We fit cleaning machines to our customers' settling tanks, canals and large sewers. Sending divers in is dangerous, and draining stops the plant. We need a tracked underwater dredging robot that an operator on shore steers by camera, ahead and astern, while it loosens settled silt and pumps it out. Each robot goes to one customer's site. Our fitters must be able to aim cameras and lamp there, and to change wearing parts with hand tools. A crane lowers it on a single hook.

Our shore station and discharge hose are fixed. The station's lines, up to the robot, are the supplier's to choose.

| Subject | Target or limit |
|---|---|
| Slurry, 1.2 kg/L | 90 m³/h lifted 20 m |
| Depth | 10 m, IP68 |
| Intake mouth | at least 500 mm wide |
| Strip left along a side wall, from the mouth's edge | at most 100 mm |
| Solids reaching the hose | at most 25 mm |
| Settled silt | shear strength up to 15 kPa |
| Silt held in the raised intake | 30 kg |
| Intake raised for driving | at least 60 mm above the floor |
| Speed | at least 15 m/min |
| Slope, up or down, under water | 15°, dragging 500 N of hose |
| Mean ground pressure in air | at most 25 kPa |
| Length × width × height, driving on a level floor | 1,500 × 850 × 800 mm |
| Mass | at most 420 kg |
| Station, circuit A | oil 68 L/min, 12 MPa working, 16 MPa relief |
| Station, circuit B | oil 27 L/min, 10 MPa |
| Station, other | water 12 L/min at 10 MPa; 24 V, 8 A |
| Discharge hose | 4 inch camlock coupler, A-A-59326 |
| Volume | 40 a year |
| Build cost | at most €30,000 each |

The designer's answer:

**What the silt and the station ask for**

Lifting 90 m³/h of slurry by 20 m takes 0.025 × 1,200 × 9.81 × 20 = 5.9 kW. The 24 V line gives 192 W, so oil does the work and electricity only feeds valves, lamp, cameras and electronics. Circuit A goes to the pump, circuit B to everything else that moves.

For loosening, I take an auger 210 mm across whose flights span about 490 mm. If 15 kPa silt shears over half its cylinder, that is 0.16 m² and 2.4 kN at 105 mm radius, or 255 N·m. A 250 cc orbital motor at 10 MPa gives about 340 N·m at its peak and 300 continuously. A 200 cc one would give 240 continuously, which is too little.

**Where the pump stands**

A pump on the chassis would need a 100 mm suction hose across the lift joint, with a bend that can silt up ahead of the eye. I put the pump on the lifting head, directly behind the screen, so that only slim oil and water hoses and the discharge hose flex. Its axis lies 24 mm behind the head's pivot, so its weight hardly loads the lift.

The auger has a flight of each hand and a paddle between them, which throws silt at the screen. The screen has 48 holes of 20 mm, 0.015 m² in all, so slurry passes at 1.7 m/s. Inside the pump, the volute stands at least 21 mm off the impeller, so what passes the screen passes the pump.

A motor in line with the auger would stand 180 mm outside the mouth (6 mm cheek, 19 mm seat, 155 mm motor) and miss the 100 mm strip. So the motor lies across the top of the hood and drives by a 16B-1 chain, 1:1 on 13 teeth. The chain case, with cover, screws and nipple, reaches 77 mm past the mouth. At 340 N·m the chain pulls 340 / 0.053 = 6.4 kN, a ninth of its 60 kN breaking load. The motor's seat slides 8 mm to set the slack.

**The pump**

A 28 cc piston motor at 2,300 rpm swallows 64 of the 68 L/min. It gives about 48 N·m at 12 MPa and 64 at 16. At 12 MPa that is 11.6 kW, so the pump must reach 51% efficiency. The 180 mm impeller's rim runs at 21.7 m/s, and 20 m of head then needs a head coefficient of 0.42, which is reasonable for four swept-back vanes.

The volute is sand-cast ductile iron with 10 mm nominal walls and 1.5° draft. The impeller is hardened cast steel and runs 2 mm above a ground plate of 450 HB wear steel. High-chromium white iron would wear longer, but the volute needs many drilled and tapped holes, so I accept changing it sooner. An oil chamber between two seals keeps slurry from the bearings, and milky oil at its drain shows a leak.

**Lifting the head**

The pump fills the middle, so two box arms and two cylinders stand 206 mm either side. I estimate the head at 120 kg. With 30 kg of silt, all taken at the auger's 0.39 m, it needs at most 574 N·m. Two 40 mm cylinders with 22 mm rods pull 2 × 876 mm² × 10 MPa on a shortest lever of 111 mm: 1,850 N·m after friction. The rest breaks the hood out of settled silt. Pushing at 12.6 kN, a cylinder bends its 20 mm pin to about 150 MPa, so the pins are stainless 420. The head swings 43°, and the auger reaches 42 mm below the tracks on soft ground.

**Tracks in silt**

Two 150 mm rubber tracks with 631 mm on the ground carry 421 kg, silt and ballast included, at 4,130 / 0.189 = 21.9 kPa. Tracks 100 mm wide would give 32.7 and fail. Each sprocket sits on a 250 cc wheel motor without a reducer. At 300 N·m and 95.5 mm pitch radius each track pulls 3.1 kN. In air on a 15° ramp, the slope takes 1.1 kN, the hose 0.5 and rolling in silt perhaps 1.0, so 6.3 kN is ample.

At 28 rpm the robot makes 17 m/min. The tracks then take 14 L/min and the auger at 50 rpm takes 12.5, which, leakage aside, just fits circuit B. Lifting at the same moment slows them a little.

Facing downhill under water with a full hood at full lift, the robot without ballast would tip at about 11°. I estimate that it then weighs 269 kg in water, 52 mm behind the front end of the tracks' footprint and 267 mm up. So three 25.4 mm steel plates, 19 kg with their four M12 screws, stand on the tail plate above the track motors. In water they add 16.7 kg, 611 mm behind that end and 231 mm up: (269 × 52 + 16.7 × 611) / (269 × 267 + 16.7 × 231) = 0.32, or 17.7°.

**A dry body, and what 40 a year buys**

With valves ashore, the motions alone would need eight hoses in the tether. Four proportional valves in a sealed body need two. Pump oil and wash water cross that body in four welded pipes with no joint inside. Taken as a strip free to turn at its edges, the 4.76 mm wall, 214 mm high, sees 0.75 × 0.1 × 214² / 4.76² = 152 MPa at 10 m, well within S355.

The cost limit decides the structure. A stainless body would need no paint but costs more, so frame, body and hood are laser-cut, folded and welded S355, painted. Hubs, rollers and shafts are turned. Only volute and impeller carry the cost of patterns. Tracks, motors, cylinders, valves, bearings and chain are bought.

**Hoses, assembly, service**

The pump motor's two large hoses need a 90 mm bend radius. With their elbows swung 25° forward, I estimate that they keep 100 over the whole lift. Four 0.8 mm jets on the hood use the wash water.

The cheek is welded up with chain case and bearing boss, and bored, before it joins the hood. Track units are built apart and screwed to the cross members. The ballast follows before the track motors get their hose ends, which would stand in its way. The auger slides in from the left, and six screws free its end plate, with the left bearing on it. To draw it out, the fitter also opens the chain case, undoes the shaft's end screw and presses the shaft from the right bearing; a hand tool for that isn't in the model yet. Once its hoses are off, eight screws free the pump with its wear plate. After a dive, the track guards come off with four screws each, and grease pushed through the outer axle bolts purges the wheel seals. The cameras, one ahead and one astern, and the lamp tilt on two screws each. Two slings in four eyes meet in one link for the hook.

**Check**

- Flow and head: to be tested; the power allows it at 51% efficiency, before losses. The lines from the station aren't chosen yet, and 1 MPa lost in them asks for 55.5%; the discharge hose's friction comes on top. Both sums need the buyer's lengths before release.
- Depth and IP68: walls, lid (0.75 × 0.1 × 388² / 7.94² = 179 MPa) and 5 bar shaft seals suit 10 m; tightness to be tested.
- Mouth: met, 600 mm against 500. The auger sweeps about 490 of it.
- Side strip: met, 77 mm on the worse side.
- Solids: met for round grains, 20 mm holes against 25.
- Silt strength: 300 N·m against 255; to be tested.
- 30 kg in the raised head: the lift carries it, 1,850 N·m against 574. Whether loose silt stays in the open hood is to be tested.
- Raised intake: met, about 80 mm against 60, under the suction box at full lift.
- Speed: met, 17 m/min against 15.
- Slope: not shown yet. With its ballast, the robot facing downhill under water tips at about 17.7° with a full hood held high; to be confirmed once robot and head are weighed. Grip on silt is to be tested, because the robot weighs far less under water: slope and hose take 286 × 9.81 × sin 15° + 500 = 1.2 kN, before rolling, and only 2.7 kN presses on the ground. If the silt doesn't hold that, the tracks need deeper lugs.
- Ground pressure: met, 21.9 kPa against 25, with ballast and silt.
- Size: met, about 1,360 × 730 × 697 mm against 1,500 × 850 × 800, with the head at its furthest reach, and up to about 750 mm high with the front camera tilted steeply. Lowered into soft ground, the head's foot hangs 85 mm below the tracks.
- Mass: estimated at 391 kg against 420, 19 kg of ballast included; to be weighed.
- Station: met; 64 of 68 L/min on A, 26.5 of 27 on B without lifting (leakage costs auger and tracks some speed), about 110 of 192 W on 24 V. The jets take about all 12 L/min of water: 2.0 mm² × 141 m/s × 0.7.
- Discharge: met, a 4 inch camlock plug.
- Build cost: not costed; quotes must be summed against the €30,000 before release. Painted plate, only two cast pieces and bought drives serve it.

Two more trade-offs remain. The head has no position sensor, so the operator judges it by camera. And on a hard floor the end plate's foot touches first, which leaves the hood's lip about 10 mm up.

design.py (build123d, millimetres) builds the pieces and their assembly, and ends with product, the parts list, where each made piece names the folder of its shop programs. Its other words: bodies: what moves as one, the first standing still; joins: how the copies of a body hold; joints: a tree, each at 0 in the pose drawn; loops: pins that close a linkage; couples: gears, screws, belts and cables; cables: drawn only; order: each copy with the way it comes from, and how far; show: about six seconds of the product at work; yearly: how many are made in a year; spec: the ratings, loads, sizes and flows of such a product; drives: what moves each axis; tools: tool points with their payload. Part 1 of 5:

FILE: design.py
"""Tracked underwater dredging robot: hydraulic crawler with a lifting auger head and a slurry pump.

x is to the robot's left, y to its rear, z up. Side plates are drawn flat as (y, z); the head's as (u, w),
rearward and upward from its pivot with the pump upright.
"""
import math
from functools import cache

from build123d import *


# ---------------------------------------------------------------- stock and threads
T3, T4, T5, T6, T8, T10, T13, T16, T19, T25 = 3.04, 3.42, 4.76, 6.35, 7.94, 9.53, 12.7, 15.88, 19.05, 25.4
G14, G12, UNF78, UNF916 = 13.16, 20.96, 22.23, 14.29  # ISO 228 pipe threads G1/4 and G1/2; 7/8-14 and 9/16-18 UNF
PITCH = {3: 0.5, 4: 0.7, 5: 0.8, 6: 1, 8: 1.25, 10: 1.5, 12: 1.75, 16: 2, G14: 1.337, G12: 1.814, UNF78: 1.814, UNF916: 1.411}
FINE = 1.5  # pitch of glands, bulkhead unions and bezels
CLEAR = {3: 3.4, 5: 5.5, 6: 6.6, 8: 9, 10: 11, 12: 13.5}
COUNTERBORE = {6: 11, 8: 15, 10: 18, 12: 19}
SQUEEZE = 0.85  # of a flat gasket's thickness, as tightened
GASKET_T, BONDED_T = 2, 1.5  # flat gaskets; bonded seals, whose steel ring takes the clamp
GROOVES = {3: (4, 2.3), 4: (5.2, 3.1)}  # an O-ring's cord: width and depth of its groove in a face
RECESS = (5.2, 1.6)  # for a 2 mm O-ring round a pilot: how much wider than the pilot, and how deep
EDGE_BREAK = 0.3  # on cut edges that lie open to the hand: large plates are chamfered, small ones tumbled
SIDES = (1, -1)  # left, right

# ---------------------------------------------------------------- tracks
TRACK_X, TRACK_W = 240, 150
LINK_PITCH, LINKS, DRIVE_TEETH = 60, 32, 10
CORD_DEPTH, CARCASS, TREAD = 6, 18, 14  # the cords lie 6 under the inner face
HORN_H, HORN_IN, HORN_OUT = 20, 12, 24  # guide horns
DRIVE_R = DRIVE_TEETH * LINK_PITCH / math.tau - CORD_DEPTH
IDLER_R = DRIVE_R + 18
TRACK_T = CARCASS + TREAD
TRACK_RUN = (LINKS * LINK_PITCH - math.pi * (DRIVE_R + IDLER_R + 2 * CORD_DEPTH)) / 2 - 0.5
IDLER = (-100, IDLER_R + TRACK_T)
DRIVE = (IDLER[0] + TRACK_RUN, DRIVE_R + TRACK_T)
ROLLER_D, ROLLER_L, ROLLER_WAIST = 86, 110, 44
ROLLERS = [(y, TRACK_T + ROLLER_D / 2) for y in (95, 235, 375)]
FRAME_GAP, FRAME_TOP, FRAME_LOW = 116, 190, 50
SHIM_T = 1  # beside each fork and roller axle, picked to suit the welded and painted gap
FORK_W = FRAME_GAP - 2 * SHIM_T
FRAME_IN, FRAME_OUT = TRACK_X - FRAME_GAP / 2 - T13, TRACK_X + FRAME_GAP / 2 + T8  # the frames' outer faces
FRAME_NOSE = [(-168, FRAME_TOP, 16), (-168, 98, 16), (-40, 98, 20), (30, FRAME_LOW, 20)]
DECK_Y, WINDOW_Z = (30, 400), 142
TENSION_TRAVEL, FORK_BACK, TENSION_Y, TENSION_LOW, TENSION_SCREW_L = 48, 20, 60, 121, 80
HUB_FLANGE, HUB_PILOT, HUB_PCD, HUB_SCREWS = 104, 60, 80, 5
IDLER_HUB_L = 98
GUARD_PAD, GUARD_PADS, GUARD_HOLES = (31.75, 56, 31.75), [(162, 88), (406, 88)], 24
GUARD = [(-136, 170, 30), (-136, 62, 30), (-104, 20, 30), (590, 20, 30), (640, 60, 30), (640, 140, 30), (562, 186, 50), (-98, 220, 30)]

# Orbital motors: 32 mm shaft with a DIN 6885 key 10 x 8
AUGER_ORBITAL, TRACK_ORBITAL = (155, 14), (140, 44)  # length behind the flange, and the shaft's shoulder in front of it
MOTOR_PILOT, MOTOR_BOLTS, MOTOR_FLANGE, MOTOR_D = 82.55, 106.4, 13, 94  # the auger's has an SAE A two-bolt flange
WHEEL_PILOT, WHEEL_PCD, WHEEL_NOSE, WHEEL_TAP = 80, 103, 36, (10, 20)  # the tracks' have a wheel mount, whose nose carries the bearings out to the sprocket
MOTOR_SHAFT, MOTOR_SHAFT_L = 32, 52
MOTOR_PORT_X, MOTOR_PORTS = 48, [(-18, 111), (18, 83)]  # across, and from the motor's rear end
MOTOR_SEAMS = (57, 51, 44, 37, 30, 22, 15)  # between the plates of the gear set, from the rear end
AXLE_TAP, END_TAP = (12, 30), (8, 18)  # size and depth of the threads in the ends of axles and shafts
KEY_32, KEY_25 = (10, 8, 5), (8, 7, 4)  # width, height, depth in the shaft

# ---------------------------------------------------------------- main frame and body
CROSS_TUBE, CROSS_Y, CROSS_Z = (76.2, 50.8, T5), (150, 395), 150
CROSS_FLANGE, CROSS_HOLES = (132, 68), (106, 32)
RISER_X = 130
TAIL_Y, TAIL_LOW, TAIL_W = 460, 190, 290  # the plate across the risers' rear ends
BALLAST, BALLAST_Z, BALLAST_PLATES, BALLAST_HOLES = (TAIL_W, 110), 231, 3, (170, 48)  # behind it, clear of the floor's weld and the track motors
BODY_W, BODY_FRONT, BODY_REAR, BODY_R = 580, 50, 510, 45
BODY_L, BODY_Y = BODY_REAR - BODY_FRONT, (BODY_FRONT + BODY_REAR) / 2
FLOOR_Z, RIM_Z, RIM_W = 296, 516, 36
FLOOR_TOP, RIM_TOP = FLOOR_Z + T6, RIM_Z + T19
LID_Z = RIM_TOP + GASKET_T * SQUEEZE
LID_TOP = LID_Z + T8
LID_INSET, LID_SCREWS_X, LID_SCREWS_Y = 20, 10, 10
PIVOT, RAM_PIN = (-190, 348), (-160, 492)
ARM_X, ARM_W, PIN_D, PIN_THREAD = 206, 52, 20, 16
BRACKET_GAP, EYE_PLAY = ARM_W + 5, 3  # bushes and cylinder eyes have this side play in their welded forks
EYE_X, EYE_D, EYE_ROUND = ARM_X + BRACKET_GAP / 2 + T8 / 2, 30, 3
FRONT_EYE, REAR_EYE = (-50, 510), (BODY_REAR + 62, 505)
BRACKET_TOP = 480
CHEVRON = [(-118, 400, 3), (-72, 354, 3), (-44, 354, 3), (-86, 400, 3), (-42, 445, 3), (-70, 445, 3)]
HOSE_WINDOW, HOSE_WINDOW_AT = (124, 64, 20), (-40, 436)  # in the inner bracket
SHELF, SHELF_PIVOT = (104, 50), 20

# Manifold with four cartridge valves: auger, lift, right track, left track
MANIFOLD = (216, 87, 88)
STATIONS = [(-72, -1), (-24, -1), (24, 1), (72, 1)]  # x, and the face that its work ports leave by
MANIFOLD_HOLES = (199, 68)
# Size 10 four-way cavity: an SAE J1926 mouth with its O-ring's cone, then three reamed lands, each with a lead-in
CAVITY_MOUTH, CAVITY_THREAD, CAVITY_CORE, LEAD_IN = (23.9, 2.5, 15), (UNF78, 16), 22, 20  # diameter, depth, angle; size, depth; depth; angle
CAVITY_LANDS = [(19.05, 38), (17.463, 54), (15.875, 74)]  # diameter, depth of its drill
PORT_B, PORT_P, PORT_A, PORT_T, WORK_PORT_D, REAMING = 19, 33, 50, 70, 6.5, 0.5
# The pressure gallery runs behind the cavities, and opens only into an undercut in each, 2 below the upper land and 1.5 above the next lead-in
GALLERIES, UNDERCUT = [(16.5, PORT_P), (0, PORT_T)], (27, 6)  # y and depth of pressure and tank; diameter and width
SUPPLY_X, PORT_TAP = -48, 13  # oil comes in and leaves by the rear face; depth of the ISO 1179 G1/4 ports
LOCK = (42, 32, 72)
LOCK_SCREWS, LOCK_NIPPLE, LOCK_PORTS = 30, 30, (9, 59)
STUB_D, STUB_L = 18, 14
MANIFOLD_TOP = FLOOR_TOP + STUB_L + MANIFOLD[2]
# A jogged tube leads from each work port to its union: which way it steps aside, in degrees from x toward z
WORK_LINES = {"auger A": 135, "auger B": 150, "lower": 60, "raise": 60, "right A": 180, "right B": 180, "left A": 180, "left B": 180}
TUBE_D, TUBE_WALL, TUBE_BEND, TUBE_SOCKET, JOG, JOG_ANGLE = 9.525, 1.2, 20, 10, 50, 60

# Places (x, z) in the front and the rear wall
WALL_SEAMS = {-1: -45, 1: 0}  # x of the front and the rear weld, clear of the fittings
UNION_D, GLAND_D, SOCKET_D, WALL_PLAY = 20, 12, 16, 0.5
THROUGH_LINES = {"pump in": (-130, 326), "pump out": (130, 326), "drain": (130, 420), "wash": (130, 373)}  # welded pipes, with no joint inside the body
PIPE_D, PIPE_WALL, PIPE_OUT, PIPE_TAP = 28.575, T5, 28, 15  # their ends are ISO 1179 faces, and stand out so far that the weld spares thread and face
SUPPLY_UNIONS = {"pressure": (-80, 374), "tank": (-80, 328)}
FRONT_GLANDS, REAR_GLANDS = {"camera": (-75, 492), "lamp": (92, 492)}, {"rear camera": (-30, 455)}
TETHER_AT, VENT_AT = (215, 400), (-200, 470)
PROBE_AT, PROBE_GAP = (200, 285), 3  # the leak probe's place (x, y), and its tip's height over the floor
BOARD, BOARD_HOLES, BOARD_T = (150, 90), (142, 82), 1.6
COIL_SOCKETS = [(-56 + 16 * k, 36) for k in range(8)]
SOCKETS = {"camera": (-56, -36), "lamp": (-36, -36), "leak": (-18, -36), "rear camera": (4, -36), "tether": (44, -36)}
TRAY_AT, TRAY_H, STANDOFF_L = (208, 170), 100, 8
BOARD_Z = FLOOR_TOP + TRAY_H + STANDOFF_L - T3

# Camera and lamp heads: bezel, window, thread, body, bore, length, pivot behind the face; place of the face
CAMERA = dict(bezel=110, window=74, thread=100, body=102, bore=80, length=122, pivot=42, at=(-158, BODY_FRONT - SHELF_PIVOT - 42, 636), way=-1)
LAMP = dict(bezel=96, window=64, thread=86, body=86, bore=68, length=62, pivot=40, at=(178, BODY_FRONT - SHELF_PIVOT - 40, 606), way=-1)
REAR_CAMERA = dict(bezel=84, window=48, thread=74, body=68, bore=52, length=88, pivot=46, at=(-88, BODY_REAR + SHELF_PIVOT + 46, 622), way=1)
HEADS = (CAMERA, LAMP, REAR_CAMERA)
BEZEL_L, BEZEL_LIP, GLASS_T, GLASS_SEAL, MODULE_SEAT = 28, 4, 6, 1.5, 5.5
HOUSING_FRONT = BEZEL_LIP + GLASS_T + 2 * GLASS_SEAL
MODULE_AT, MODULE_DEPTH = HOUSING_FRONT + 0.3, 0.35  # the module's face, and the share of the head's length that it takes
NUT_START, NUT_END, THREAD_END = HOUSING_FRONT + 11, HOUSING_FRONT + 2, HOUSING_FRONT + 13  # the bezel's thread and the end of the housing's, behind the face
CAMERA_FLANGE, CAMERA_PCD, CAMERA_SCREWS, CAMERA_CAP_T, CAMERA_SEAMS = 122, 108, 6, 10, (-96, -58)
GLAND_DROP, YOKE_W, YOKE_HOLES = 13, 32, 44

# ---------------------------------------------------------------- head
TILT = 14
LIFT_RANGE = (-25, 18)  # the cylinders' whole stroke
HOOD_W, HOOD_BEND = 600, 8
HOOD = [(-386, -60), (-186, -143), (-186, -270), (-243, -346), (-336, -369)]  # inner face, from the top edge to the lip
AUGER = (-316, -229)
END_PLATE = [(-394, -51, 3), (-408, -215, 300), (-392, -330, 80), (-318, -388, 55), (-246, -358, 30), (-180, -273, 20), (-180, -139, 25)]
BOSS_D, BOSS_L = 22, 20
BOSS_SPOTS = [(0, 22), (0, 94), (0, 162), (1, 58), (2, 30), (3, 30)]  # face of the hood, distance along it
SCREEN_W, SCREEN_HOLE, SCREEN_PITCH = 516, 20, 30
SCREEN_SCREWS = [(1, 28, 168), (2, 33, 242)]  # face of the hood, distance along it, x
ARM_SLOPE, ARM_H, ARM_TAIL = 36, 64, 28
LUG_EYE, LUG_R, LUG_TOE_AT, LUG_TAIL, LUG_GAP = (-266, 30), 21, 6, 40, ARM_W - 2 * T10
# ISO 606 16B-1 breaks at 60 kN, nine times the 6.4 kN of a stalled auger
CHAIN_PITCH, CHAIN_TEETH, CHAIN_LINKS, CHAIN_SLOPE = 25.4, 13, 30, 60
CHAIN_ROLLER, CHAIN_INSIDE, CHAIN_PLATES, CHAIN_PIN, CHAIN_TOOTH_W = 15.88, 17.02, (21, 6.9), (8.28, 36.1), 16.1
CHAIN_R, CHAIN_SPAN = CHAIN_PITCH / 2 / math.sin(math.pi / CHAIN_TEETH), (CHAIN_LINKS - CHAIN_TEETH) / 2 * CHAIN_PITCH
CHAIN_X, CHAIN_HUB_D, AUGER_WHEEL_L, AUGER_HEX = -327, 56, 40, 30
CASE = [(-406, -310), (-406, -197), (-214, 84), (-90, 9), (-262, -310)]  # outside of the chain case
CASE_DEPTH, CASE_RIM_W, CASE_BEND = 46, 17, 6
CHEEK_X = -HOOD_W / 2 - T6
CASE_RIM_X = CHEEK_X - CASE_DEPTH - T8
AUGER_MOTOR_X, AUGER_PORT_ANGLE = -HOOD_W / 2 + T19, 20
SEAT_HOLES, SEAT_MIDDLE, SEAT_TRAVEL = (116, 110), (12, 10), (-1, 7)  # the motor's seat slides so far along the chain on four studs
SEAT_BORE, SEAT_PILOT_DEPTH, SEAT_RING, SEAT_STUD_L = 68, 8, (80, 3), 40
MOTOR_HUB_X, RIGHT_BEARING_X = AUGER_MOTOR_X - AUGER_ORBITAL[1], -302
RIGHT_BOSS_D, RIGHT_BOSS_END = 92, -260
LEFT_HOUSING_D, LEFT_HOUSING_L, LEFT_PCD, LEFT_CLOCK = 84, 31, 68, 77
AUGER_TUBE_D, AUGER_TUBE_WALL, AUGER_TUBE_X = 60.3, 4, (-252, 261)
FLIGHT_D, FLIGHT_PITCH, FLIGHT_TURN, FLIGHT_T = 210, 205, 350, T6
AUGER_MID, PADDLE_W, PADDLE_ANGLE = 18, 84, 69  # the paddle's angle is from the rear, upward
RAM_BORE, RAM_ROD, RAM_D, RAM_L, RAM_PORTS = 40, 22, 50, 208, (62, 166)
RAM_ELBOW_SWINGS = (180, 150)  # inward from the rod's way; the rear hose runs back between the brackets
WASH_D, WASH_SPOT, WASH_RISE, WASH_X, WASH_JETS = 19.05, 178, 14, (-150, 120), (-120, -50, 20, 90)
WASH_EAR_IN = 50  # the welds keep so far from the threads

# ---------------------------------------------------------------- slurry pump, about its own axis
PUMP_U = 24
VOLUTE_FOOT, VOLUTE_TOP, NECK_TOP, VOLUTE_WALL, DRAFT = -162, -62, -34, 10, 1.5
CHAMBER, CHAMBER_R = (-8, 1), 121  # at least 21 clear of the impeller, for what passes the screen
OUTLET, OUTLET_D, NECK_D = (42, -140), 100, 152
VOLUTE_LUGS, VOLUTE_LUG_R, VOLUTE_LUG_H = (20, 62, 106, 150, 212, 335), 150, 22
NECK_LUGS, NECK_LUG_R = (205, 335), 92  # about the outlet
CASING_LAND = 4.5  # from the room's wall to the middle of the O-ring under the volute's foot
CASING_CORD, AIR_VALVE, AIR_POCKET_R = 4, (-18, -68), 12  # the valve stands in front, where the leaning pump's dome is highest
# The plug of a 4 inch camlock, A-A-59326 and EN 14420-7: diameter, root and radius of the groove, and its place behind the face
CAMLOCK_D, CAMLOCK_ROOT, CAMLOCK_R, CAMLOCK_GROOVE = 119.5, 109.4, 11.1, 22.8
COUPLING_TOP, COUPLING_FLANGE, COUPLING_PCD, COUPLING_SCREWS, COUPLING_SINK = 31, (146, 12), 131, 8, 6
COUPLING_SPIGOT, COUPLING_DEPTH, COUPLING_LEAD, COUPLING_TAP = 110, 12, 2.5, (6, 16)
BARREL_D, BARREL_TOP, BARREL_PILOT, BARREL_NOSE, BARREL_PCD = 108, 105, 66, -58, 90
ADAPTER_W, ADAPTER_TOP = 110, BARREL_TOP + T25
PUMP_MOTOR_PILOT, PUMP_MOTOR_PCD, PUMP_MOTOR_FLANGE, PUMP_MOTOR_H = 80, 103, 12, 160  # ISO 3019-2, 80 mm four-bolt flange
PUMP_PORT_X, PUMP_PORT_Z, PUMP_DRAIN = 45, 138, (0, -41, 96)
PUMP_ELBOW_SWING = 25  # forward from straight down, so that the hoses hang in wide bows
PUMP_BEARINGS, PUMP_COLLAR = (-14, 26), (36, 3)  # undersides of the radial and the thrust bearing; diameter and height of the collar that the rotor hangs by
OIL_ROOM, OIL_PORTS, OIL_PORT_Z, OIL_WAY, OIL_TAP = (50, -47), (90, 180), -25.5, 4, (8, 12)  # diameter and floor; the rear port drains, the right one fills
IMPELLER_D, IMPELLER_HUB, IMPELLER_SHROUD, VANES = 180, (-140, -92), (-108, -98), 4
WEAR_T, DECK_T = T8 - 0.24, T10  # the wear plate as ground
DECK_TOP = VOLUTE_FOOT - WEAR_T
DECK_WINDOW = [(-4, -26, 98), (*OUTLET, 42)]  # the wear plate covers it
INTAKE_W, INTAKE_BACK = 306, [(40, -285), (110, DECK_TOP - DECK_T)]


# ---------------------------------------------------------------- drawing aids
def polar(r, degrees, about=(0, 0)):
    return (about[0] + r * math.cos(math.radians(degrees)), about[1] + r * math.sin(math.radians(degrees)))


def heading(a, b):
    return math.degrees(math.atan2(b[1] - a[1], b[0] - a[0]))


def beside(a, b, along, left=0):
    """The point so far along the line from a to b, and so far to its left."""
    return polar(left, heading(a, b) + 90, polar(along, heading(a, b), a))


def meet(a, b, c, d):
    """Where the line through a and b crosses that through c and d."""
    ab, cd, ac = Vector(b) - Vector(a), Vector(d) - Vector(c), Vector(c) - Vector(a)
    p = Vector(a) + ab * (ac.cross(cd).Z / ab.cross(cd).Z)
    return (p.X, p.Y)


def shifted(line, left, closed=False):
    """A run of corners, moved sideways."""
    runs = [(beside(a, b, 0, left), beside(a, b, math.dist(a, b), left)) for a, b in zip(line, line[1:] + line[:closed])]
    corners = [meet(*p, *q) for p, q in zip(runs, runs[1:])]
    return [meet(*runs[-1], *runs[0]), *corners] if closed else [runs[0][0], *corners, runs[-1][1]]


def closed_face(stops):
    """A face whose edge runs from stop to stop; a stop is a point, or the three points of an arc."""
    edges = []
    for here, there in zip(stops, stops[1:] + stops[:1]):
        if len(here) == 3:
            edges.append(Edge.make_three_point_arc(*here))
        if math.dist(here[-1], there[0]) > 1e-6:
            edges.append(Edge.make_line(here[-1], there[0]))
    face = Face(Wire(edges))
    return face if face.normal_at().Z > 0 else -face


def outline(corners):
    """A face through corners (x, y), or (x, y, radius) where they are round."""
    stops = []
    for before, corner, after in zip(corners[-1:] + corners, corners, corners[1:] + corners[:1]):
        p, radius = corner[:2], corner[2] if len(corner) > 2 else 0
        turn = (heading(p, after) - heading(before, p) + 180) % 360 - 180
        back, side = radius * math.tan(math.radians(abs(turn) / 2)), math.copysign(radius, turn)
        start = beside(p, before, back)
        centre = polar(side, heading(before, p) + 90, start)
        stops.append((start, beside(centre, p, radius), beside(p, after, back)) if radius else (p,))
    return closed_face(stops)


def wrap(wheels):
    """The face inside a band laid anticlockwise round wheels (x, y, radius); a negative radius dents it."""
    ways = [heading(a, b) + math.degrees(math.asin((a[2] - b[2]) / math.dist(a[:2], b[:2]))) for a, b in zip(wheels, wheels[1:] + wheels[:1])]
    stops = []
    for (x, y, r), come, go in zip(wheels, ways[-1:] + ways, ways):
        turn = (go - come) % 360 - 360 * (r < 0)
        stops.append(tuple(polar(r, come - 90 + turn * k / 2, (x, y)) for k in range(3)) if r else ((x, y),))
    return closed_face(stops)


def strip(inner, thickness, radius):
    """The section of a bent sheet whose inner face runs clockwise through these corners."""
    rounded = lambda line, r: [line[0], *[(*p, r) for p in line[1:-1]], line[-1]]
    return outline(rounded(inner, radius) + rounded(shifted(inner, thickness), radius + thickness)[::-1])


def chamfered(section):
    """The corners (r, z) of a turned section, in which (r, z, c) has a chamfer of c."""
    corners = []
    for before, p, after in zip(section[-1:] + section, section, section[1:] + section[:1]):
        corners += [beside(p, before, p[2]), beside(p, after, p[2])] if len(p) > 2 else [p]
    return corners


def half(section):
    """The half section of a turned piece, to revolve about z."""
    return Plane.XZ * outline(chamfered(section))


def ring(bore, outside, low, high):
    return half([(bore / 2, low), (outside / 2, low), (outside / 2, high), (bore / 2, high)])


def hexagon(across, z=0):
    return Plane.XY.offset(z) * outline([polar(across / math.sqrt(3), 60 * k) for k in range(6)])


def drill_point(d):
    return d / 2 / math.tan(math.radians(59))


def core_size(d):
    """The tap drill for a thread."""
    return {8: 6.8, 12: 10.2, G14: 11.8, G12: 19, UNF78: 20.5}.get(d, d - PITCH[d])


def before_reaming(d):
    """The drill, in steps of 0.5, that leaves a reamer its stock."""
    return math.floor(2 * (d - 0.2)) / 2


class BlindHole(BasePartObject):
    """A drilled hole that ends in the drill's point; with thread=True it is tapped to that depth."""

    def __init__(self, d, depth, thread=False, above=0):
        core, floor = (core_size(d), depth + 2 * PITCH[d]) if thread else (d, depth)
        steps = [(d / 2, -depth), (core / 2, -depth)] if thread else []
        section = [(0, above), (d / 2, above), *steps, (core / 2, -floor), (0, -floor - drill_point(core))]
        super().__init__(Solid.revolve(half(section), 360, Axis.Z), mode=Mode.SUBTRACT)


def lead_in(top, foot):
    """A cone about z, between two corners (r, z)."""
    return Solid.revolve(half([(0, top[1]), top, foot, (0, foot[1])]), 360, Axis.Z)


def facing(at, way, x_way=None):
    """A place whose z points that way."""
    return Plane(origin=at, z_dir=way, x_dir=x_way).location if x_way else Plane(origin=at, z_dir=way).location


def grid(size, about=(0, 0)):
    return [(about[0] + i * size[0] / 2, about[1] + j * size[1] / 2) for i in (-1, 1) for j in (-1, 1)]


def circle_of(count, d, first=0):
    return [polar(d / 2, first + 360 * k / count) for k in range(count)]


def on_hood(face, along, out=0):
    """A point on one of the hood's four faces, so far outside its inner skin."""
    return beside(HOOD[face], HOOD[face + 1], along, out)


def hood_place(face, along, z, out=0):
    """That point in the coordinates of hood and screen, facing into the hood."""
    return facing((*on_hood(face, along, out), z), (*polar(1, heading(HOOD[face], HOOD[face + 1]) - 90), 0), (0, 0, 1))


HOOD_OUT = shifted(HOOD, T5)
AUGER_MOTOR = polar(CHAIN_SPAN, CHAIN_SLOPE, AUGER)
BOSSES = [on_hood(face, along, -BOSS_D / 2) for face, along in BOSS_SPOTS]
LEFT_SCREWS = [polar(LEFT_PCD / 2, LEFT_CLOCK + 90 * k, AUGER) for k in range(4)]
VOLUTE_EARS = [(polar(r, a, centre), centre) for centre, r, angles in ((CHAMBER, VOLUTE_LUG_R, VOLUTE_LUGS), (OUTLET, NECK_LUG_R, NECK_LUGS)) for a in angles]
VOLUTE_SCREWS = sorted((p for p, _ in VOLUTE_EARS), key=lambda p: heading(CHAMBER, p) % 360)
WORK_PORTS = {name: (STATIONS[k // 2][0], MANIFOLD_TOP - LOCK_PORTS[k % 2]) for k, name in enumerate(WORK_LINES)}
WORK_UNIONS = {name: polar(JOG, angle, WORK_PORTS[name]) for name, angle in WORK_LINES.items()}
FRONT_UNIONS, LIFT_TEES = ({name: WORK_UNIONS[name] for name in pair} for pair in (("auger A", "auger B"), ("lower", "raise")))
REAR_UNIONS = SUPPLY_UNIONS | {name: WORK_UNIONS[name] for name in ("right A", "right B", "left A", "left B")}


# ---------------------------------------------------------------- standard parts
CAP_HEADS = {3: (5.5, 2.5), 5: (8.5, 4), 6: (10, 5), 8: (13, 6), 10: (16, 8), 12: (18, 10)}
HEX_HEADS = {12: (18, 7.5), 16: (24, 10), 20: (30, 12.5)}
WASHERS = {8: (8.4, 16, 1.6), 12: (13, 24, 2.5), 16: (17, 30, 3)}
BEARINGS = {6204: (20, 47, 14, 28.6), 6206: (30, 62, 16, 40.3), 7206: (30, 62, 16, 42.6), 2205: (25, 52, 18, 32), 2207: (35, 72, 28, 42)}  # bore, outside, width, inner ring
TIGHT, SLEEVE_TIGHT = 0.012, 0.03  # interference of a bearing on a pressed seat; a seal's sleeve is bored so much under size besides


@cache
def make_cap_screw(d, length):
    head, key = CAP_HEADS[d]
    with BuildPart() as screw:
        revolve(half([(0, -length), (d / 2, -length, min(0.6, d / 10)), (d / 2, 0), (head / 2, 0), (head / 2, d, d / 11), (0, d)]), Axis.Z)
        extrude(hexagon(key, d), -0.55 * d, mode=Mode.SUBTRACT)
    return screw.part


@cache
def make_hex_bolt(d, length):
    across, high = HEX_HEADS[d]
    with BuildPart() as bolt:
        extrude(hexagon(across), high)
        revolve(half([(0, 0), (across * 0.6, 0), (across * 0.6, high, across / 10), (0, high)]), Axis.Z, mode=Mode.INTERSECT)
        revolve(half([(0, -length), (d / 2, -length, 0.6), (d / 2, 0), (0, 0)]), Axis.Z)
    return bolt.part


@cache
def make_nut(d, high, collar=0):
    across = HEX_HEADS[d][0]
    with BuildPart() as nut:
        extrude(hexagon(across), high)
        revolve(half([(d / 2, 0), (across * 0.6, 0, across / 10), (across * 0.6, high, across / 10), (d / 2, high)]), Axis.Z, mode=Mode.INTERSECT)
        if collar:
            revolve(half([(d / 2, high), (across * 0.47, high), (across * 0.4, high + collar), (d / 2, high + collar)]), Axis.Z)
    return nut.part


def grease_nipple(z):
    """The outline of a DIN 71412 cone nipple's head, from z up to the axis."""
    return [(2.9, z), (2.2, z + 3), (3.25, z + 5), (2.2, z + 7.5), (0, z + 7.5)]


def make_grease_nipple():
    with BuildPart() as nipple:
        revolve(half([(0, -5.5), (3, -5.5, 0.5), (3, 0), (2.9, 0), *grease_nipple(3)]), Axis.Z)
        extrude(hexagon(7), 3)
    return nipple.part


def make_grease_bolt(d, length):
    """Drilled through, with a nipple on its head."""
    high = HEX_HEADS[d][1]
    with BuildPart() as bolt:
        add(make_hex_bolt(d, length))
        revolve(half([(0, high), *grease_nipple(high)]), Axis.Z)
        revolve(ring(0, 3, -length, high), Axis.Z, mode=Mode.SUBTRACT)
    return bolt.part


@cache
def make_ring(bore, outside, high):
    with BuildPart() as piece:
        revolve(ring(bore, outside, 0, high), Axis.Z)
    return piece.part


@cache
def make_circlip(bore, outside, thick):
    """DIN 471 or 472, as it sits in its groove."""
    with BuildPart() as clip:
        revolve(ring(bore, outside, 0, thick), Axis.Z, 335)
    return clip.part


def make_inner_ring(size):
    bore, _, width, race = BEARINGS[size]
    return make_ring(bore, race, width)


@cache
def make_outer_ring(size):
    """With what rolls in it, and the cage or seals, which stand back from the faces."""
    _, outside, width, race = BEARINGS[size]
    r, lip = race / 2 + 0.05, outside * 0.43
    with BuildPart() as piece:
        revolve(half([(r, 0.3), (lip, 0.3), (lip, 0), (outside / 2, 0), (outside / 2, width), (lip, width), (lip, width - 0.3), (r, width - 0.3)]), Axis.Z)
    return piece.part


@cache
def make_lip_seal(bore, outside, width):
    """A radial shaft seal with two lips; it holds pressure from its open side, z = 0."""
    r, rim = bore / 2, outside / 2
    with BuildPart() as seal:
        revolve(half([(rim, 0), (rim, width), (r, width), (r + 1.2, width - 2.5), (r, 1.5), (r + 2.5, 0.5), (r + 2.5, width - 2), (rim - 2, width - 2), (rim - 2, 0)]), Axis.Z)
    return seal.part


@cache
def make_o_ring(bore, cord):
    with BuildPart() as seal:
        Torus((bore + cord) / 2, cord / 2)
    return seal.part


@cache
def make_key(size, length):
    """DIN 6885 A, lying along x on z = 0."""
    with BuildPart() as key:
        with BuildSketch():
            SlotOverall(length, size[0])
        extrude(amount=size[1])
    return key.part


GLAND_THREAD, GLAND_H = 15, 22


@cache
def make_gland(cable):
    """With a long thread; z = 0 lies on its bonded seal."""
    r, nut = GLAND_D / 2, 16.7
    with BuildPart() as gland:
        revolve(half([(0, -GLAND_THREAD), (r, -GLAND_THREAD, 0.6), (r, 5.5), (nut / 2, 5.5), (nut / 2, GLAND_H, 2.4), (0, GLAND_H)]), Axis.Z)
        extrude(hexagon(17), 3.5)
        Hole(cable / 2)
    return gland.part


def make_tether_socket():
    """The tether's plug is keyed by the notch, and its sleeve screws over the nose"""
    with BuildPart() as socket:
        revolve(half([(0, -16), (SOCKET_D / 2, -16, 0.6), (SOCKET_D / 2, BONDED_T), (11, BONDED_T), (11, 30, 1), (8, 30), (8, 22), (0, 22)]), Axis.Z)
        extrude(hexagon(24, BONDED_T), 8)
        with Locations((0, 0, 22)), PolarLocations(5.5, 10):
            Hole(0.9, 8)
        with Locations((0, 9, 27)):
            Box(3, 6, 6, mode=Mode.SUBTRACT)
    return socket.part


UNION_OUT, UNION_IN, UNION_THREAD, TEE_RISE, TEE_LEG = 42, 36, 18, 34, 48
TUBE_NUT_L, TUBE_NUT_THREAD = 15, 8


@cache
def make_union(tee=False):
    """Bulkhead union: a compression end inside, the hoses' swivel nuts outside; z = 0 is the wall's outer face."""
    r, socket = UNF916 / 2, TUBE_SOCKET - UNION_IN
    with BuildPart() as union:
        revolve(half([(TUBE_D / 2, socket), (TUBE_D / 2, -UNION_IN, 0.8), (r, -UNION_IN, 0.8), (r, -UNION_THREAD), (UNION_D / 2, -UNION_THREAD, 0.6), (UNION_D / 2, BONDED_T), (9, BONDED_T),
                      (9, TEE_RISE), (0, TEE_RISE), (0, socket)]), Axis.Z)
        extrude(hexagon(27, BONDED_T), 8)
        if tee:
            with Locations(Pos(0, 0, TEE_RISE) * Rot(0, 90, 0)):
                Cylinder(9.5, 2 * TEE_LEG)
                Box(21, 21, 24)
                Hole(4)
            Cylinder(3.5, 2 * UNION_IN, mode=Mode.SUBTRACT)
        else:
            extrude(hexagon(24, 13), 11)
            revolve(half([(0, 24), (11.5, 24), (11.5, UNION_OUT, 1), (0, UNION_OUT)]), Axis.Z)
            Hole(3.5)
    return union.part


def make_tube_nut():
    """With its ferrule; z = 0 is the end of the fitting that it screws on"""
    with BuildPart() as nut:
        extrude(hexagon(17.5, -TUBE_NUT_THREAD), TUBE_NUT_L)
        revolve(ring(0, UNF916, -TUBE_NUT_THREAD, 0), Axis.Z, mode=Mode.SUBTRACT)
        Hole(TUBE_D / 2)
    return nut.part


def make_vent():
    """Lets out what a burst line would pump into the body, and nothing in; z = 0 is the wall's outer face"""
    with BuildPart() as vent:
        revolve(half([(7, 0), (7, -UNION_THREAD), (UNION_D / 2, -UNION_THREAD, 0.6), (UNION_D / 2, BONDED_T), (12.5, BONDED_T), (12.5, 26, 2), (0, 26), (0, 0)]), Axis.Z)
        extrude(hexagon(27, BONDED_T), 8)
        with Locations(*[facing((*p, 17), (*p, 0)) for p in circle_of(6, 25)]):
            Hole(3, 5)
    return vent.part


STUD = {G14: 8.5, G12: 12}
NIPPLES = {G12: dict(across=27, neck=18, sleeve=23, bore=14, length=34), G14: dict(across=19, neck=12, sleeve=18, bore=7, length=34)}


def make_hose_nipple(size):
    """A stud with its soft seal, and the hose's swivel nut."""
    across, neck, sleeve, bore, length = NIPPLES[size].values()
    with BuildPart() as nipple:
        revolve(half([(0, -STUD[size]), (size / 2, -STUD[size], 0.6), (size / 2, 0), (neck / 2, 0), (neck / 2, 21), (sleeve / 2, 21), (sleeve / 2, length, 1), (0, length)]), Axis.Z)
        extrude(hexagon(across), 7)
        extrude(hexagon(across, 10), 11)
        Hole(bore / 2)
    return nipple.part


BANJO_EYE, BANJO_H, BANJO_LEG = 32, 28, 72  # the height is with both sealing rings


def make_banjo():
    """A hose end that is set to any angle while its bolt is turned; its port is at the origin, and its leg points along x"""
    with BuildPart() as banjo:
        revolve(half([(0, 0), (BANJO_EYE / 2, 0, 2), (BANJO_EYE / 2, BANJO_H, 2), (0, BANJO_H)]), Axis.Z)
        with Locations(facing((BANJO_LEG, 0, BANJO_H / 2), (-1, 0, 0))):
            Cylinder(7, BANJO_LEG, align=(Align.CENTER, Align.CENTER, Align.MIN))
            Cylinder(10, BANJO_LEG / 2, align=(Align.CENTER, Align.CENTER, Align.MIN))
        Hole(G12 / 2 + 0.1)
    return banjo.part


def make_banjo_bolt():
    """DIN 7643; z = 0 is the port's face"""
    with BuildPart() as bolt:
        revolve(half([(0, 20), (6, 20), (6, -STUD[G12]), (G12 / 2, -STUD[G12], 0.6), (G12 / 2, BANJO_H), (0, BANJO_H)]), Axis.Z)
        extrude(hexagon(27, BANJO_H), 9)
    return bolt.part


# Swept hose ends, each held at any angle by its swivel nut on an adapter in the port
PUMP_ELBOW = dict(thread=G12, across=27, collar=8, nose=26, nut=(15, 34), tube=15, bend=21, rise=68, leg=58, sleeve=23)
SMALL_ELBOW = dict(thread=G14, across=19, collar=5, nose=13, nut=(7, 17), tube=10, bend=8, rise=26, leg=40, sleeve=16)


def make_port_adapter(size):
    """z = 0 is the port's face."""
    r, stud = size["thread"] / 2, STUD[size["thread"]]
    with BuildPart() as adapter:
        revolve(half([(0, -stud), (r, -stud, 0.6), (r, size["nose"], 0.6), (0, size["nose"])]), Axis.Z)
        extrude(hexagon(size["across"]), size["collar"])
        Hole(r * 0.6)
    return adapter.part


def make_elbow(size):
    """Its port is at the origin, and its leg points along x."""
    nose, (low, top), rise, leg = (size[key] for key in ("nose", "nut", "rise", "leg"))
    with BuildPart() as elbow:
        with BuildLine(Plane.XZ) as path:
            FilletPolyline((0, nose), (0, rise), (leg, rise), radius=size["bend"])
        with BuildSketch(Plane.XY.offset(nose)):
            Circle(size["tube"] / 2)
        sweep(path=path.line)
        extrude(hexagon(size["across"], low), top - low)
        revolve(ring(0, size["thread"], 0, nose), Axis.Z, mode=Mode.SUBTRACT)
        with Locations(Pos(leg * 0.75, 0, rise) * Rot(0, 90, 0)):
            Cylinder(size["sleeve"] / 2, leg / 2)
    return elbow.part


PLUG_THREAD = 12


@cache
def make_plug():
    """DIN 908, G1/4; z = 0 lies on its bonded seal."""
    with BuildPart() as plug:
        revolve(half([(0, -PLUG_THREAD), (G14 / 2, -PLUG_THREAD, 0.6), (G14 / 2, 0), (9, 0), (9, 4, 0.5), (0, 4)]), Axis.Z)
        extrude(hexagon(6, 4), -7, mode=Mode.SUBTRACT)
    return plug.part


def motor_flange():
    return wrap([(0, 0, 48), (0, MOTOR_BOLTS / 2, 14)]) + wrap([(0, 0, 48), (0, -MOTOR_BOLTS / 2, 14)])


def motor_ports(size):
    return [(MOTOR_PORT_X, y, z - size[0]) for y, z in MOTOR_PORTS]


@cache
def make_motor_case(size):
    """Orbital motor, 250 cc; z = 0 is its flange, and its ports face x."""
    r, back, wheel = MOTOR_D / 2, -size[0], size == TRACK_ORBITAL
    gear_set, pilot, nose = back + 63, *((WHEEL_PILOT, WHEEL_NOSE) if wheel else (MOTOR_PILOT, 6))
    grooves = [p for z in MOTOR_SEAMS for p in ((r, back + z + 0.6), (r - 0.6, back + z), (r, back + z - 0.6))]
    with BuildPart() as case:
        if wheel:
            extrude(outline([(*p, 10) for p in ((-r, -r), (r, -r), (r, r), (-r, r))]), -26)
        else:
            extrude(motor_flange(), -MOTOR_FLANGE)
        extrude(outline([(-42, -42, 40), (MOTOR_PORT_X - 0.5, -42, 6), (MOTOR_PORT_X - 0.5, 42, 6), (-42, 42, 40)]), gear_set)
        revolve(half([(0, gear_set), (r, gear_set, 1), *grooves, (r, back, 2), (0, back)]), Axis.Z)
        revolve(half([(0, 0), (pilot / 2 - 0.03, 0), (pilot / 2 - 0.03, nose, 0.8), (0, nose)]), Axis.Z)
        with Locations((MOTOR_PORT_X - 2, 0, back + 97)):
            Box(4, 68, 62)
        with BuildSketch(Plane.XY.offset(back)):
            with PolarLocations(36, 7, 10):
                RegularPolygon(7.5, 6)
            RegularPolygon(9, 6)
            Circle(3.5, mode=Mode.SUBTRACT)
        extrude(amount=-7)
        revolve(ring(0, 38.2, -40.2, nose), Axis.Z, mode=Mode.SUBTRACT)
        if wheel:
            with PolarLocations(WHEEL_PCD / 2, 4, 45):
                BlindHole(*WHEEL_TAP, thread=True)
        else:
            with GridLocations(0, MOTOR_BOLTS, 1, 2):
                Hole(CLEAR[12] / 2)
            with Locations((0, 0, -MOTOR_FLANGE)), GridLocations(0, MOTOR_BOLTS, 1, 2):
                Cylinder(20, 50, align=(Align.CENTER, Align.CENTER, Align.MAX), mode=Mode.SUBTRACT)  # room for a spanner on each nut
        with Locations(*[facing(p, (1, 0, 0)) for p in motor_ports(size)]):
            BlindHole(G12, 13, thread=True)
    return case.part


@cache
def make_motor_shaft(size):
    """With its key, which faces x."""
    r, shoulder, end = MOTOR_SHAFT / 2 - 0.01, size[1], size[1] + MOTOR_SHAFT_L
    with BuildPart() as shaft:
        revolve(half([(0, -40), (19, -40), (19, shoulder), (r, shoulder), (r, end, 1), (0, end)]), Axis.Z)
        with Locations(key_seat(MOTOR_SHAFT, KEY_32, (shoulder + end) / 2)):
            add(make_key(KEY_32, 45))
        with Locations((0, 0, end)):
            BlindHole(*END_TAP, thread=True)
    return shaft.part


def key_seat(d, key, z):
    """The floor of a key's seat in a shaft along z; it faces x."""
    return facing((d / 2 - key[2], 0, z), (1, 0, 0), (0, 0, 1))


def seal_sleeve(size, stock=0):
    """The section of a hardened sleeve (bore, outside, length) that a shaft seal runs on; stock: what is left for grinding, a side"""
    bore, outside = (size[0] - SLEEVE_TIGHT) / 2 - stock, size[1] / 2 + stock
    return [(r, z, 0.6 + stock) for r, z in ((bore, 0), (outside, 0), (outside, size[2]), (bore, size[2]))]


def make_seal_sleeve(size):
    return make_turned(seal_sleeve(size))


def keyway(bore, key):
    """The groove in a hub, as a face; it points along x."""
    top, side = bore / 2 + key[1] - key[2] + 0.3, key[0] / 2 + 0.01
    return outline([(0, -side), (top, -side), (top, side), (0, side)])


# ---------------------------------------------------------------- track units
def along_band(wheels, s):
    """The place at s along a band round two wheels (x, y, r), anticlockwise from the first one's x: y points outward."""
    (*a, ra), (*b, rb) = wheels
    lean = math.degrees(math.asin((ra - rb) / math.dist(a, b)))
    straight = math.sqrt(math.dist(a, b) ** 2 - (ra - rb) ** 2)
    leave, back = heading(a, b) % 360 - 90 + lean, heading(a, b) % 360 + 90 - lean
    for centre, r, start, end in ((a, ra, 0, leave), (b, rb, leave, back), (a, ra, back, 360)):
        arc = r * math.radians(end - start)
        if s <= arc + straight:
            angle = start + math.degrees(min(s, arc) / r)
            return Location(polar(max(s - arc, 0), angle + 90, polar(r, angle, centre)), angle - 90)
        s -= arc + straight


def track_wheels(out):
    return [(*DRIVE, DRIVE_R + out), (*IDLER, IDLER_R + out)]


@cache
def make_track():
    """Rubber track 150 x 60 x 32: staggered lugs outside, a steel link with two horns between each two windows."""
    link = lambda k: along_band(track_wheels(CORD_DEPTH), k * LINK_PITCH) * Pos(0, -CORD_DEPTH)
    lug = outline([(-19, CARCASS - 4), (19, CARCASS - 4), (14, TRACK_T + 1), (-14, TRACK_T + 1)])
    horn = outline([(-13, 3), (-5, -HORN_H), (5, -HORN_H), (13, 3)])
    window = outline([(-16, -4), (16, -4), (16, TRACK_T + 2), (-16, TRACK_T + 2)])
    with BuildPart() as track:
        extrude(wrap(track_wheels(CARCASS)) - wrap(track_wheels(0)), TRACK_W / 2, both=True)
        for side in SIDES:
            with BuildSketch(Plane.XY.offset(side * 16)):
                with Locations(*[link(k + 0.5 + side / 4) for k in range(LINKS)]):
                    add(lug)
                add(wrap(track_wheels(TRACK_T)), mode=Mode.INTERSECT)
            extrude(amount=side * (TRACK_W / 2 - 16))
            extrude([Pos(0, 0, side * HORN_IN) * link(k + 0.5) * horn for k in range(LINKS)], side * (HORN_OUT - HORN_IN))
        extrude([link(k) * window for k in range(LINKS)], HORN_IN - 1, both=True, mode=Mode.SUBTRACT)
    return track.part


def frame_openings():
    """The idler's slot, the rollers' holes and a window that lets mud out, alike in both plates of a track frame."""
    with BuildSketch() as openings:
        with Locations((sum(CROSS_Y) / 2, WINDOW_Z)):
            SlotOverall(104, 56)
        with Locations(IDLER):
            SlotCenterToCenter(TENSION_TRAVEL, CLEAR[12])
        with Locations(*ROLLERS):
            Circle(CLEAR[12] / 2)
    return openings.sketch


def inner_plate_plan(pilot=WHEEL_PILOT):
    end = DRIVE[0] + 70
    with BuildSketch() as plan:
        add(outline([*FRAME_NOSE, (end, FRAME_LOW, 66), (end, FRAME_TOP, 66)]))
        add(frame_openings(), mode=Mode.SUBTRACT)
        with Locations((0, WINDOW_Z)):
            SlotOverall(90, 44, mode=Mode.SUBTRACT)
        with Locations(*[((a + b) / 2, z + 7) for (a, z), (b, _) in zip(ROLLERS, ROLLERS[1:])]):
            SlotOverall(90, 32, mode=Mode.SUBTRACT)  # mud falls out between the rollers
        with Locations(DRIVE):
            Circle(pilot / 2, mode=Mode.SUBTRACT)
    return plan.sketch


@cache
def make_inner_plate():
    """Carries the motor, and is screwed to the main frame"""
    with BuildPart() as plate:
        extrude(inner_plate_plan(), T13)
        with Locations(DRIVE), PolarLocations(WHEEL_PCD / 2, 4, 45):
            Hole(CLEAR[10] / 2)
        with Locations(*[p for y in CROSS_Y for p in grid(CROSS_HOLES, (y, CROSS_Z))]):
            Hole(10 / 2)
    return plate.part


@cache
def make_outer_plate():
    """With the guard off, the window lets a spanner at the tension screw and its nut."""
    with BuildPart() as plate:
        with BuildSketch():
            add(outline([*FRAME_NOSE, (425, FRAME_LOW, 16), (425, FRAME_TOP, 16)]))
            add(frame_openings(), mode=Mode.SUBTRACT)
            with Locations((114, WINDOW_Z)):
                RectangleRounded(68, 64, 12, mode=Mode.SUBTRACT)
        extrude(amount=T8)
    return plate.part


def make_flat(length, width, thickness):
    """A plain rectangle of plate, centred on z."""
    with BuildPart() as plate:
        with BuildSketch():
            Rectangle(length, width)
        extrude(amount=thickness)
    return plate.part


def make_frame_deck():
    return make_flat(FRAME_GAP, DECK_Y[1] - DECK_Y[0], T5)


def make_tension_plate():
    """The tension screw's nut, between the frame's plates"""
    with BuildPart() as plate:
        with BuildSketch():
            with Locations((0, (TENSION_LOW + FRAME_TOP - T5) / 2 - IDLER[1])):
                Rectangle(FRAME_GAP, FRAME_TOP - T5 - TENSION_LOW)
        extrude(amount=T16)
        Hole(16 / 2)
    return plate.part


FORK_H = 44


def make_fork_leg():
    with BuildPart() as leg:
        extrude(outline([(-22, -FORK_H / 2, 20), (FORK_BACK + T13 - IDLER[0], -FORK_H / 2), (FORK_BACK + T13 - IDLER[0], FORK_H / 2), (-22, FORK_H / 2, 20)]), T6)
        Hole(CLEAR[12] / 2)
    return leg.part


def make_fork_bridge():
    """The legs on its ends spring over the chamfers of the idler's axle."""
    return make_flat(FORK_W - 2 * T6, FORK_H, T13)


def make_guard_pad():
    """Sawn from square bar; it holds the guard clear of the track"""
    with BuildPart() as pad:
        Box(*GUARD_PAD, align=(Align.CENTER, Align.CENTER, Align.MIN))
        with Locations((0, 0, GUARD_PAD[2])), GridLocations(0, GUARD_HOLES, 1, 2):
            BlindHole(10, 18, thread=True)
    return pad.part


def make_guard():
    with BuildPart() as guard:
        extrude(outline(GUARD), T5)
        with Locations(*GUARD_PADS), GridLocations(0, GUARD_HOLES, 1, 2):
            Hole(CLEAR[10] / 2)
    return guard.part


def wheel_holes():
    with BuildSketch() as holes:
        Circle(HUB_PILOT / 2 + 0.15)
        with PolarLocations(HUB_PCD / 2, HUB_SCREWS, 36):
            Circle(CLEAR[10] / 2)
    return holes.sketch


def make_sprocket():
    """Its rim bears on the track's links, and its teeth enter the windows"""
    tooth = [(DRIVE_R - 8, -13), (DRIVE_R + 15, -5, 4), (DRIVE_R + 15, 5, 4), (DRIVE_R - 8, 13)]
    with BuildPart() as sprocket:
        with BuildSketch():
            Circle(DRIVE_R)
            with PolarLocations(0, DRIVE_TEETH):
                add(outline(tooth))
            add(wheel_holes(), mode=Mode.SUBTRACT)
            with PolarLocations(66, DRIVE_TEETH):
                Circle(10, mode=Mode.SUBTRACT)
        extrude(amount=T19)
    return sprocket.part


def make_idler():
    with BuildPart() as idler:
        with BuildSketch():
            Circle(IDLER_R)
            add(wheel_holes(), mode=Mode.SUBTRACT)
            with PolarLocations(75, 2 * HUB_SCREWS):
                Circle(16, mode=Mode.SUBTRACT)
        extrude(amount=T19)
    return idler.part


# The hubs, rollers and axles are drawn about the track's centre line, z pointing outboard
HUB_FACE, HUB_BACK = -T19 / 2, -T19 / 2 - 13
HUB_START = FRAME_IN + TRACK_ORBITAL[1] - TRACK_X
HUB_END = HUB_START + MOTOR_SHAFT_L + 1
SPROCKET_HUB = [(MOTOR_SHAFT / 2, HUB_START, 0.8), (27, HUB_START, 1), (27, HUB_BACK), (HUB_FLANGE / 2, HUB_BACK, 1), (HUB_FLANGE / 2, HUB_FACE, 1),
                (HUB_PILOT / 2, HUB_FACE), (HUB_PILOT / 2, HUB_END, 0.8), (MOTOR_SHAFT / 2, HUB_END, 0.8)]
WHEEL_SEAT, WHEEL_SLEEVE = 23, (20, 25, 10.5)  # a bearing and its seal lie this deep in each end
GREASE_WAY, GREASE_HOLE = 5, 4

def wheel_bore(length):
    seat, end = (BEARINGS[6204][1] - TIGHT) / 2, length / 2
    return [(seat, end, 0.8), (seat, end - WHEEL_SEAT), (16, end - WHEEL_SEAT), (16, WHEEL_SEAT - end), (seat, WHEEL_SEAT - end), (seat, -end, 0.8)]


IDLER_HUB = [(HUB_PILOT / 2, -IDLER_HUB_L / 2, 1), (HUB_PILOT / 2, HUB_BACK), (HUB_FLANGE / 2, HUB_BACK, 1), (HUB_FLANGE / 2, HUB_FACE, 1),
             (HUB_PILOT / 2, HUB_FACE), (HUB_PILOT / 2, IDLER_HUB_L / 2, 1), *wheel_bore(IDLER_HUB_L)]
ROLLER_GROOVE = HORN_OUT + 2
ROLLER = [(ROLLER_D / 2, -ROLLER_L / 2, 2), (ROLLER_D / 2, -ROLLER_GROOVE), (ROLLER_WAIST / 2, -ROLLER_GROOVE), (ROLLER_WAIST / 2, ROLLER_GROOVE),
          (ROLLER_D / 2, ROLLER_GROOVE), (ROLLER_D / 2, ROLLER_L / 2, 2), *wheel_bore(ROLLER_L)]


def axle_section(length, wheel):
    """Each bearing lies between the collar and its seal's sleeve."""
    r, collar = (BEARINGS[6204][0] + TIGHT) / 2, wheel / 2 - WHEEL_SEAT
    end = [(12.5, collar), (r, collar), (r, length / 2, 0.8), (0, length / 2)]
    return [(p[0], -p[1], *p[2:]) for p in end[::-1]] + end


ROLLER_AXLE, IDLER_AXLE = axle_section(FORK_W, ROLLER_L), axle_section(FORK_W - 2 * T6, IDLER_HUB_L)


def make_turned(section):
    with BuildPart() as piece:
        revolve(half(section), Axis.Z)
    return piece.part


def make_sprocket_hub():
    with BuildPart() as hub:
        revolve(half(SPROCKET_HUB), Axis.Z)
        extrude(keyway(MOTOR_SHAFT, KEY_32), MOTOR_SHAFT_L, both=True, mode=Mode.SUBTRACT)
        with PolarLocations(HUB_PCD / 2, HUB_SCREWS, 36):
            Hole(10 / 2)
    return hub.part


def make_idler_hub():
    with BuildPart() as hub:
        revolve(half(IDLER_HUB), Axis.Z)
        with PolarLocations(HUB_PCD / 2, HUB_SCREWS, 36):
            Hole(10 / 2)
    return hub.part


def make_roller():
    return make_turned(ROLLER)


def make_axle(section):
    """Grease from the outer bolt fills the wheel, and purges both seals."""
    end = section[-1][1]
    with BuildPart() as axle:
        revolve(half(section), Axis.Z)
        with Locations((0, 0, end), facing((0, 0, -end), (0, 0, -1))):
            BlindHole(*AXLE_TAP, thread=True)
        with Locations((0, 0, end)):
            BlindHole(GREASE_WAY, end + GREASE_HOLE)
        with Locations(Rot(0, 90, 0)):
            Hole(GREASE_HOLE / 2)
    return axle.part


def make_roller_axle():
    return make_axle(ROLLER_AXLE)


def make_idler_axle():
    return make_axle(IDLER_AXLE)


def make_end_washer():
    """Holds a keyed hub on the end of its shaft"""
    with BuildPart() as washer:
        with BuildSketch():
            Circle(21)
        extrude(amount=T5)
        Hole(CLEAR[8] / 2)
    return washer.part


# ---------------------------------------------------------------- main frame and body
CROSS_L = 2 * (FRAME_IN - T10)


def make_cross_tube():
    w, h, wall = CROSS_TUBE
    with BuildPart() as tube:
        with BuildSketch():
            RectangleRounded(w, h, 2 * wall)
            RectangleRounded(w - 2 * wall, h - 2 * wall, wall, mode=Mode.SUBTRACT)
        extrude(amount=CROSS_L / 2, both=True)
    return tube.part


def make_cross_flange():
    with BuildPart() as flange:
        with BuildSketch():
            RectangleRounded(*CROSS_FLANGE, 8)
            Circle(10, mode=Mode.SUBTRACT)  # vents the tube
        extrude(amount=T10)
        with Locations(*grid(CROSS_HOLES)):
            Hole(CLEAR[10] / 2)
    return flange.part


def make_riser():
    """Stands on both cross tubes and carries the body's floor"""
    low, front, rear = CROSS_Z + CROSS_TUBE[1] / 2, CROSS_Y[0] - 30, CROSS_Y[1] + 30
    with BuildPart() as riser:
        with BuildSketch():
            add(outline([(front, low), (rear, low), (TAIL_Y, TAIL_LOW), (TAIL_Y, FLOOR_Z), (front - 55, FLOOR_Z)]))
            with Locations(((front + rear) / 2, (low + FLOOR_Z) / 2)), GridLocations(140, 0, 2, 1):
                SlotOverall(120, 76, mode=Mode.SUBTRACT)
        extrude(amount=T8)
    return riser.part


def make_tail_plate():
    """Ties the risers together under the body's floor"""
    with BuildPart() as plate:
        with BuildSketch():
            Rectangle(TAIL_W, FLOOR_Z - TAIL_LOW)
            RectangleRounded(136, 64, 16, mode=Mode.SUBTRACT)
        extrude(amount=T13)
        with Locations(*grid(BALLAST_HOLES, (0, (TAIL_LOW + FLOOR_Z) / 2 - BALLAST_Z))):
            Hole(12 / 2)
    return plate.part


def make_ballast_plate():
    """Keeps the robot from tipping downhill while its full head is raised"""
    with BuildPart() as plate:
        with BuildSketch():
            Rectangle(*BALLAST)
        extrude(amount=T25)
        with Locations(*grid(BALLAST_HOLES)):
            Hole(CLEAR[12] / 2)
    return plate.part


def body_plan(inset=0):
    x, y = BODY_W / 2 - inset, BODY_L / 2 - inset
    return outline([(*p, BODY_R - inset) for p in ((-x, -y), (x, -y), (x, y), (-x, y))])


def lid_screws():
    x, y, corner = BODY_W / 2 - LID_INSET, BODY_L / 2 - LID_INSET, BODY_R - LID_INSET
    spread = lambda end, count: [-end + 2 * end * k / (count - 1) for k in range(count)]
    return [(u, s * y) for s in SIDES for u in spread(x - corner - 10, LID_SCREWS_X)] + [(s * x, v) for s in SIDES for v in spread(y - corner - 5, LID_SCREWS_Y)]


def make_floor():
    with BuildPart() as floor:
        extrude(body_plan(), T6)
        chamfer(floor.edges().group_by(Axis.Z)[0], EDGE_BREAK)  # filed by hand when the seam above it is dressed
    return floor.part


def wall_line(side):
    x, y = side * (BODY_W / 2 - T5), side * (BODY_L / 2 - T5)
    return [(WALL_SEAMS[side], y), (x, y), (x, -y), (WALL_SEAMS[-side], -y)]


def make_wall(side):
    """Half of the body's wall, with holes for pipes, unions, glands, the socket and the vent."""
    sized = lambda d, *places, play=WALL_PLAY: [(*p, d + play) for p in places]
    pipes = sized(PIPE_D, *THROUGH_LINES.values(), play=0.3)
    front = pipes + sized(UNION_D, *FRONT_UNIONS.values(), *LIFT_TEES.values()) + sized(GLAND_D, *FRONT_GLANDS.values())
    rear = pipes + sized(UNION_D, *REAR_UNIONS.values(), VENT_AT) + sized(GLAND_D, *REAR_GLANDS.values()) + sized(SOCKET_D, TETHER_AT)
    with BuildPart() as wall:
        extrude(strip(wall_line(side), T5, BODY_R - T5), RIM_Z - FLOOR_TOP)
        for way, holes in ((-1, front), (1, rear)):
            for x, z, d in holes:
                if (x - WALL_SEAMS[way]) * side > 0:
                    with Locations(facing((x, way * BODY_L / 2, z - FLOOR_TOP), (0, way, 0))):
                        Hole(d / 2, 2 * T5)
    return wall.part


def make_left_wall():
    return make_wall(1)


def make_right_wall():
    return make_wall(-1)


PIPE_END = BODY_L / 2 + PIPE_OUT


def make_through_pipe():
    """Welded into both walls, and faced and tapped for a hose nipple at each end"""
    with BuildPart() as pipe:
        revolve(ring(PIPE_D - 2 * PIPE_WALL, PIPE_D, -PIPE_END, PIPE_END), Axis.Z)
        with Locations((0, 0, PIPE_END), facing((0, 0, -PIPE_END), (0, 0, -1))):
            Hole(G12 / 2, PIPE_TAP)
    return pipe.part


def make_rim():
    """Its tapped holes are blind, so that no water creeps down them."""
    with BuildPart() as rim:
        extrude(body_plan() - body_plan(RIM_W), T19)
        with Locations(*[(*p, T19) for p in lid_screws()]):
            BlindHole(8, 12, thread=True)
    return rim.part


def make_lid_gasket():
    with BuildPart() as gasket:
        extrude(body_plan(1) - body_plan(RIM_W), GASKET_T)
        with Locations(*lid_screws()):
            Hole(CLEAR[8] / 2)
    return gasket.part


def make_lid():
    with BuildPart() as lid:
        extrude(body_plan(), T8)
        with Locations(*lid_screws()):
            Hole(CLEAR[8] / 2)
    return lid.part


def eye_edges(plate, at):
    """Both rims of a lifting eye, which are rounded for the webbing."""
    return [edge for edge in plate.edges().filter_by(GeomType.CIRCLE) if abs(edge.radius - EYE_D / 2) < 0.01 and math.dist(tuple(edge.arc_center)[:2], at) < 0.01]


def make_bracket(outer):
    """Carries the head's pivot and the cylinder's pin; the outer one has a lifting eye and a chevron window, the inner one lets a hose through."""
    eye = [(BODY_FRONT, BRACKET_TOP + 14, 0), (FRONT_EYE[0] + 48, BRACKET_TOP + 34, -18), (*FRONT_EYE, 28)]
    with BuildPart() as bracket:
        with BuildSketch():
            add(wrap([(*PIVOT, 33), (BODY_FRONT, FLOOR_TOP, 0), *(eye if outer else [(BODY_FRONT, BRACKET_TOP, 0)]),
                      (RAM_PIN[0] + 52, BRACKET_TOP + 26, -26), (*RAM_PIN, 24), (RAM_PIN[0] - 108, 434, -78)]))
            if outer:
                add(outline(CHEVRON), mode=Mode.SUBTRACT)
                with Locations(FRONT_EYE):
                    Circle(EYE_D / 2, mode=Mode.SUBTRACT)
            else:
                with Locations(HOSE_WINDOW_AT):
                    RectangleRounded(*HOSE_WINDOW, mode=Mode.SUBTRACT)
        extrude(amount=T8)
        with Locations(PIVOT, RAM_PIN):
            Hole(PIN_D / 2)
        if outer:
            fillet(eye_edges(bracket, FRONT_EYE), EYE_ROUND)
    return bracket.part


def make_outer_bracket():
    return make_bracket(True)


def make_inner_bracket():
    return make_bracket(False)


BRIDGE_L = 150


def make_bracket_bridge():
    return make_flat(BRACKET_GAP, BRIDGE_L, T6)


def make_rear_eye():
    """Lifting eye on the rear wall, far enough out for its sling to clear the lid; the tether's strain rope is shackled to it"""
    with BuildPart() as eye:
        extrude(wrap([(BODY_REAR, RIM_Z, 0), (BODY_REAR, RIM_Z - 90, 0), (*REAR_EYE, 28)]), T8)
        with Locations(REAR_EYE):
            Hole(EYE_D / 2)
        fillet(eye_edges(eye, REAR_EYE), EYE_ROUND)
    return eye.part


def make_shelf():
    """Welded to the rim along y = 0; carries a camera or the lamp."""
    w, deep = SHELF
    with BuildPart() as shelf:
        extrude(outline([(-w / 2, 0), (w / 2, 0), (w / 2, deep, 10), (-w / 2, deep, 10)]), T10)
        with Locations((0, SHELF_PIVOT)), GridLocations(YOKE_HOLES, 0, 2, 1):
            Hole(8 / 2)
    return shelf.part
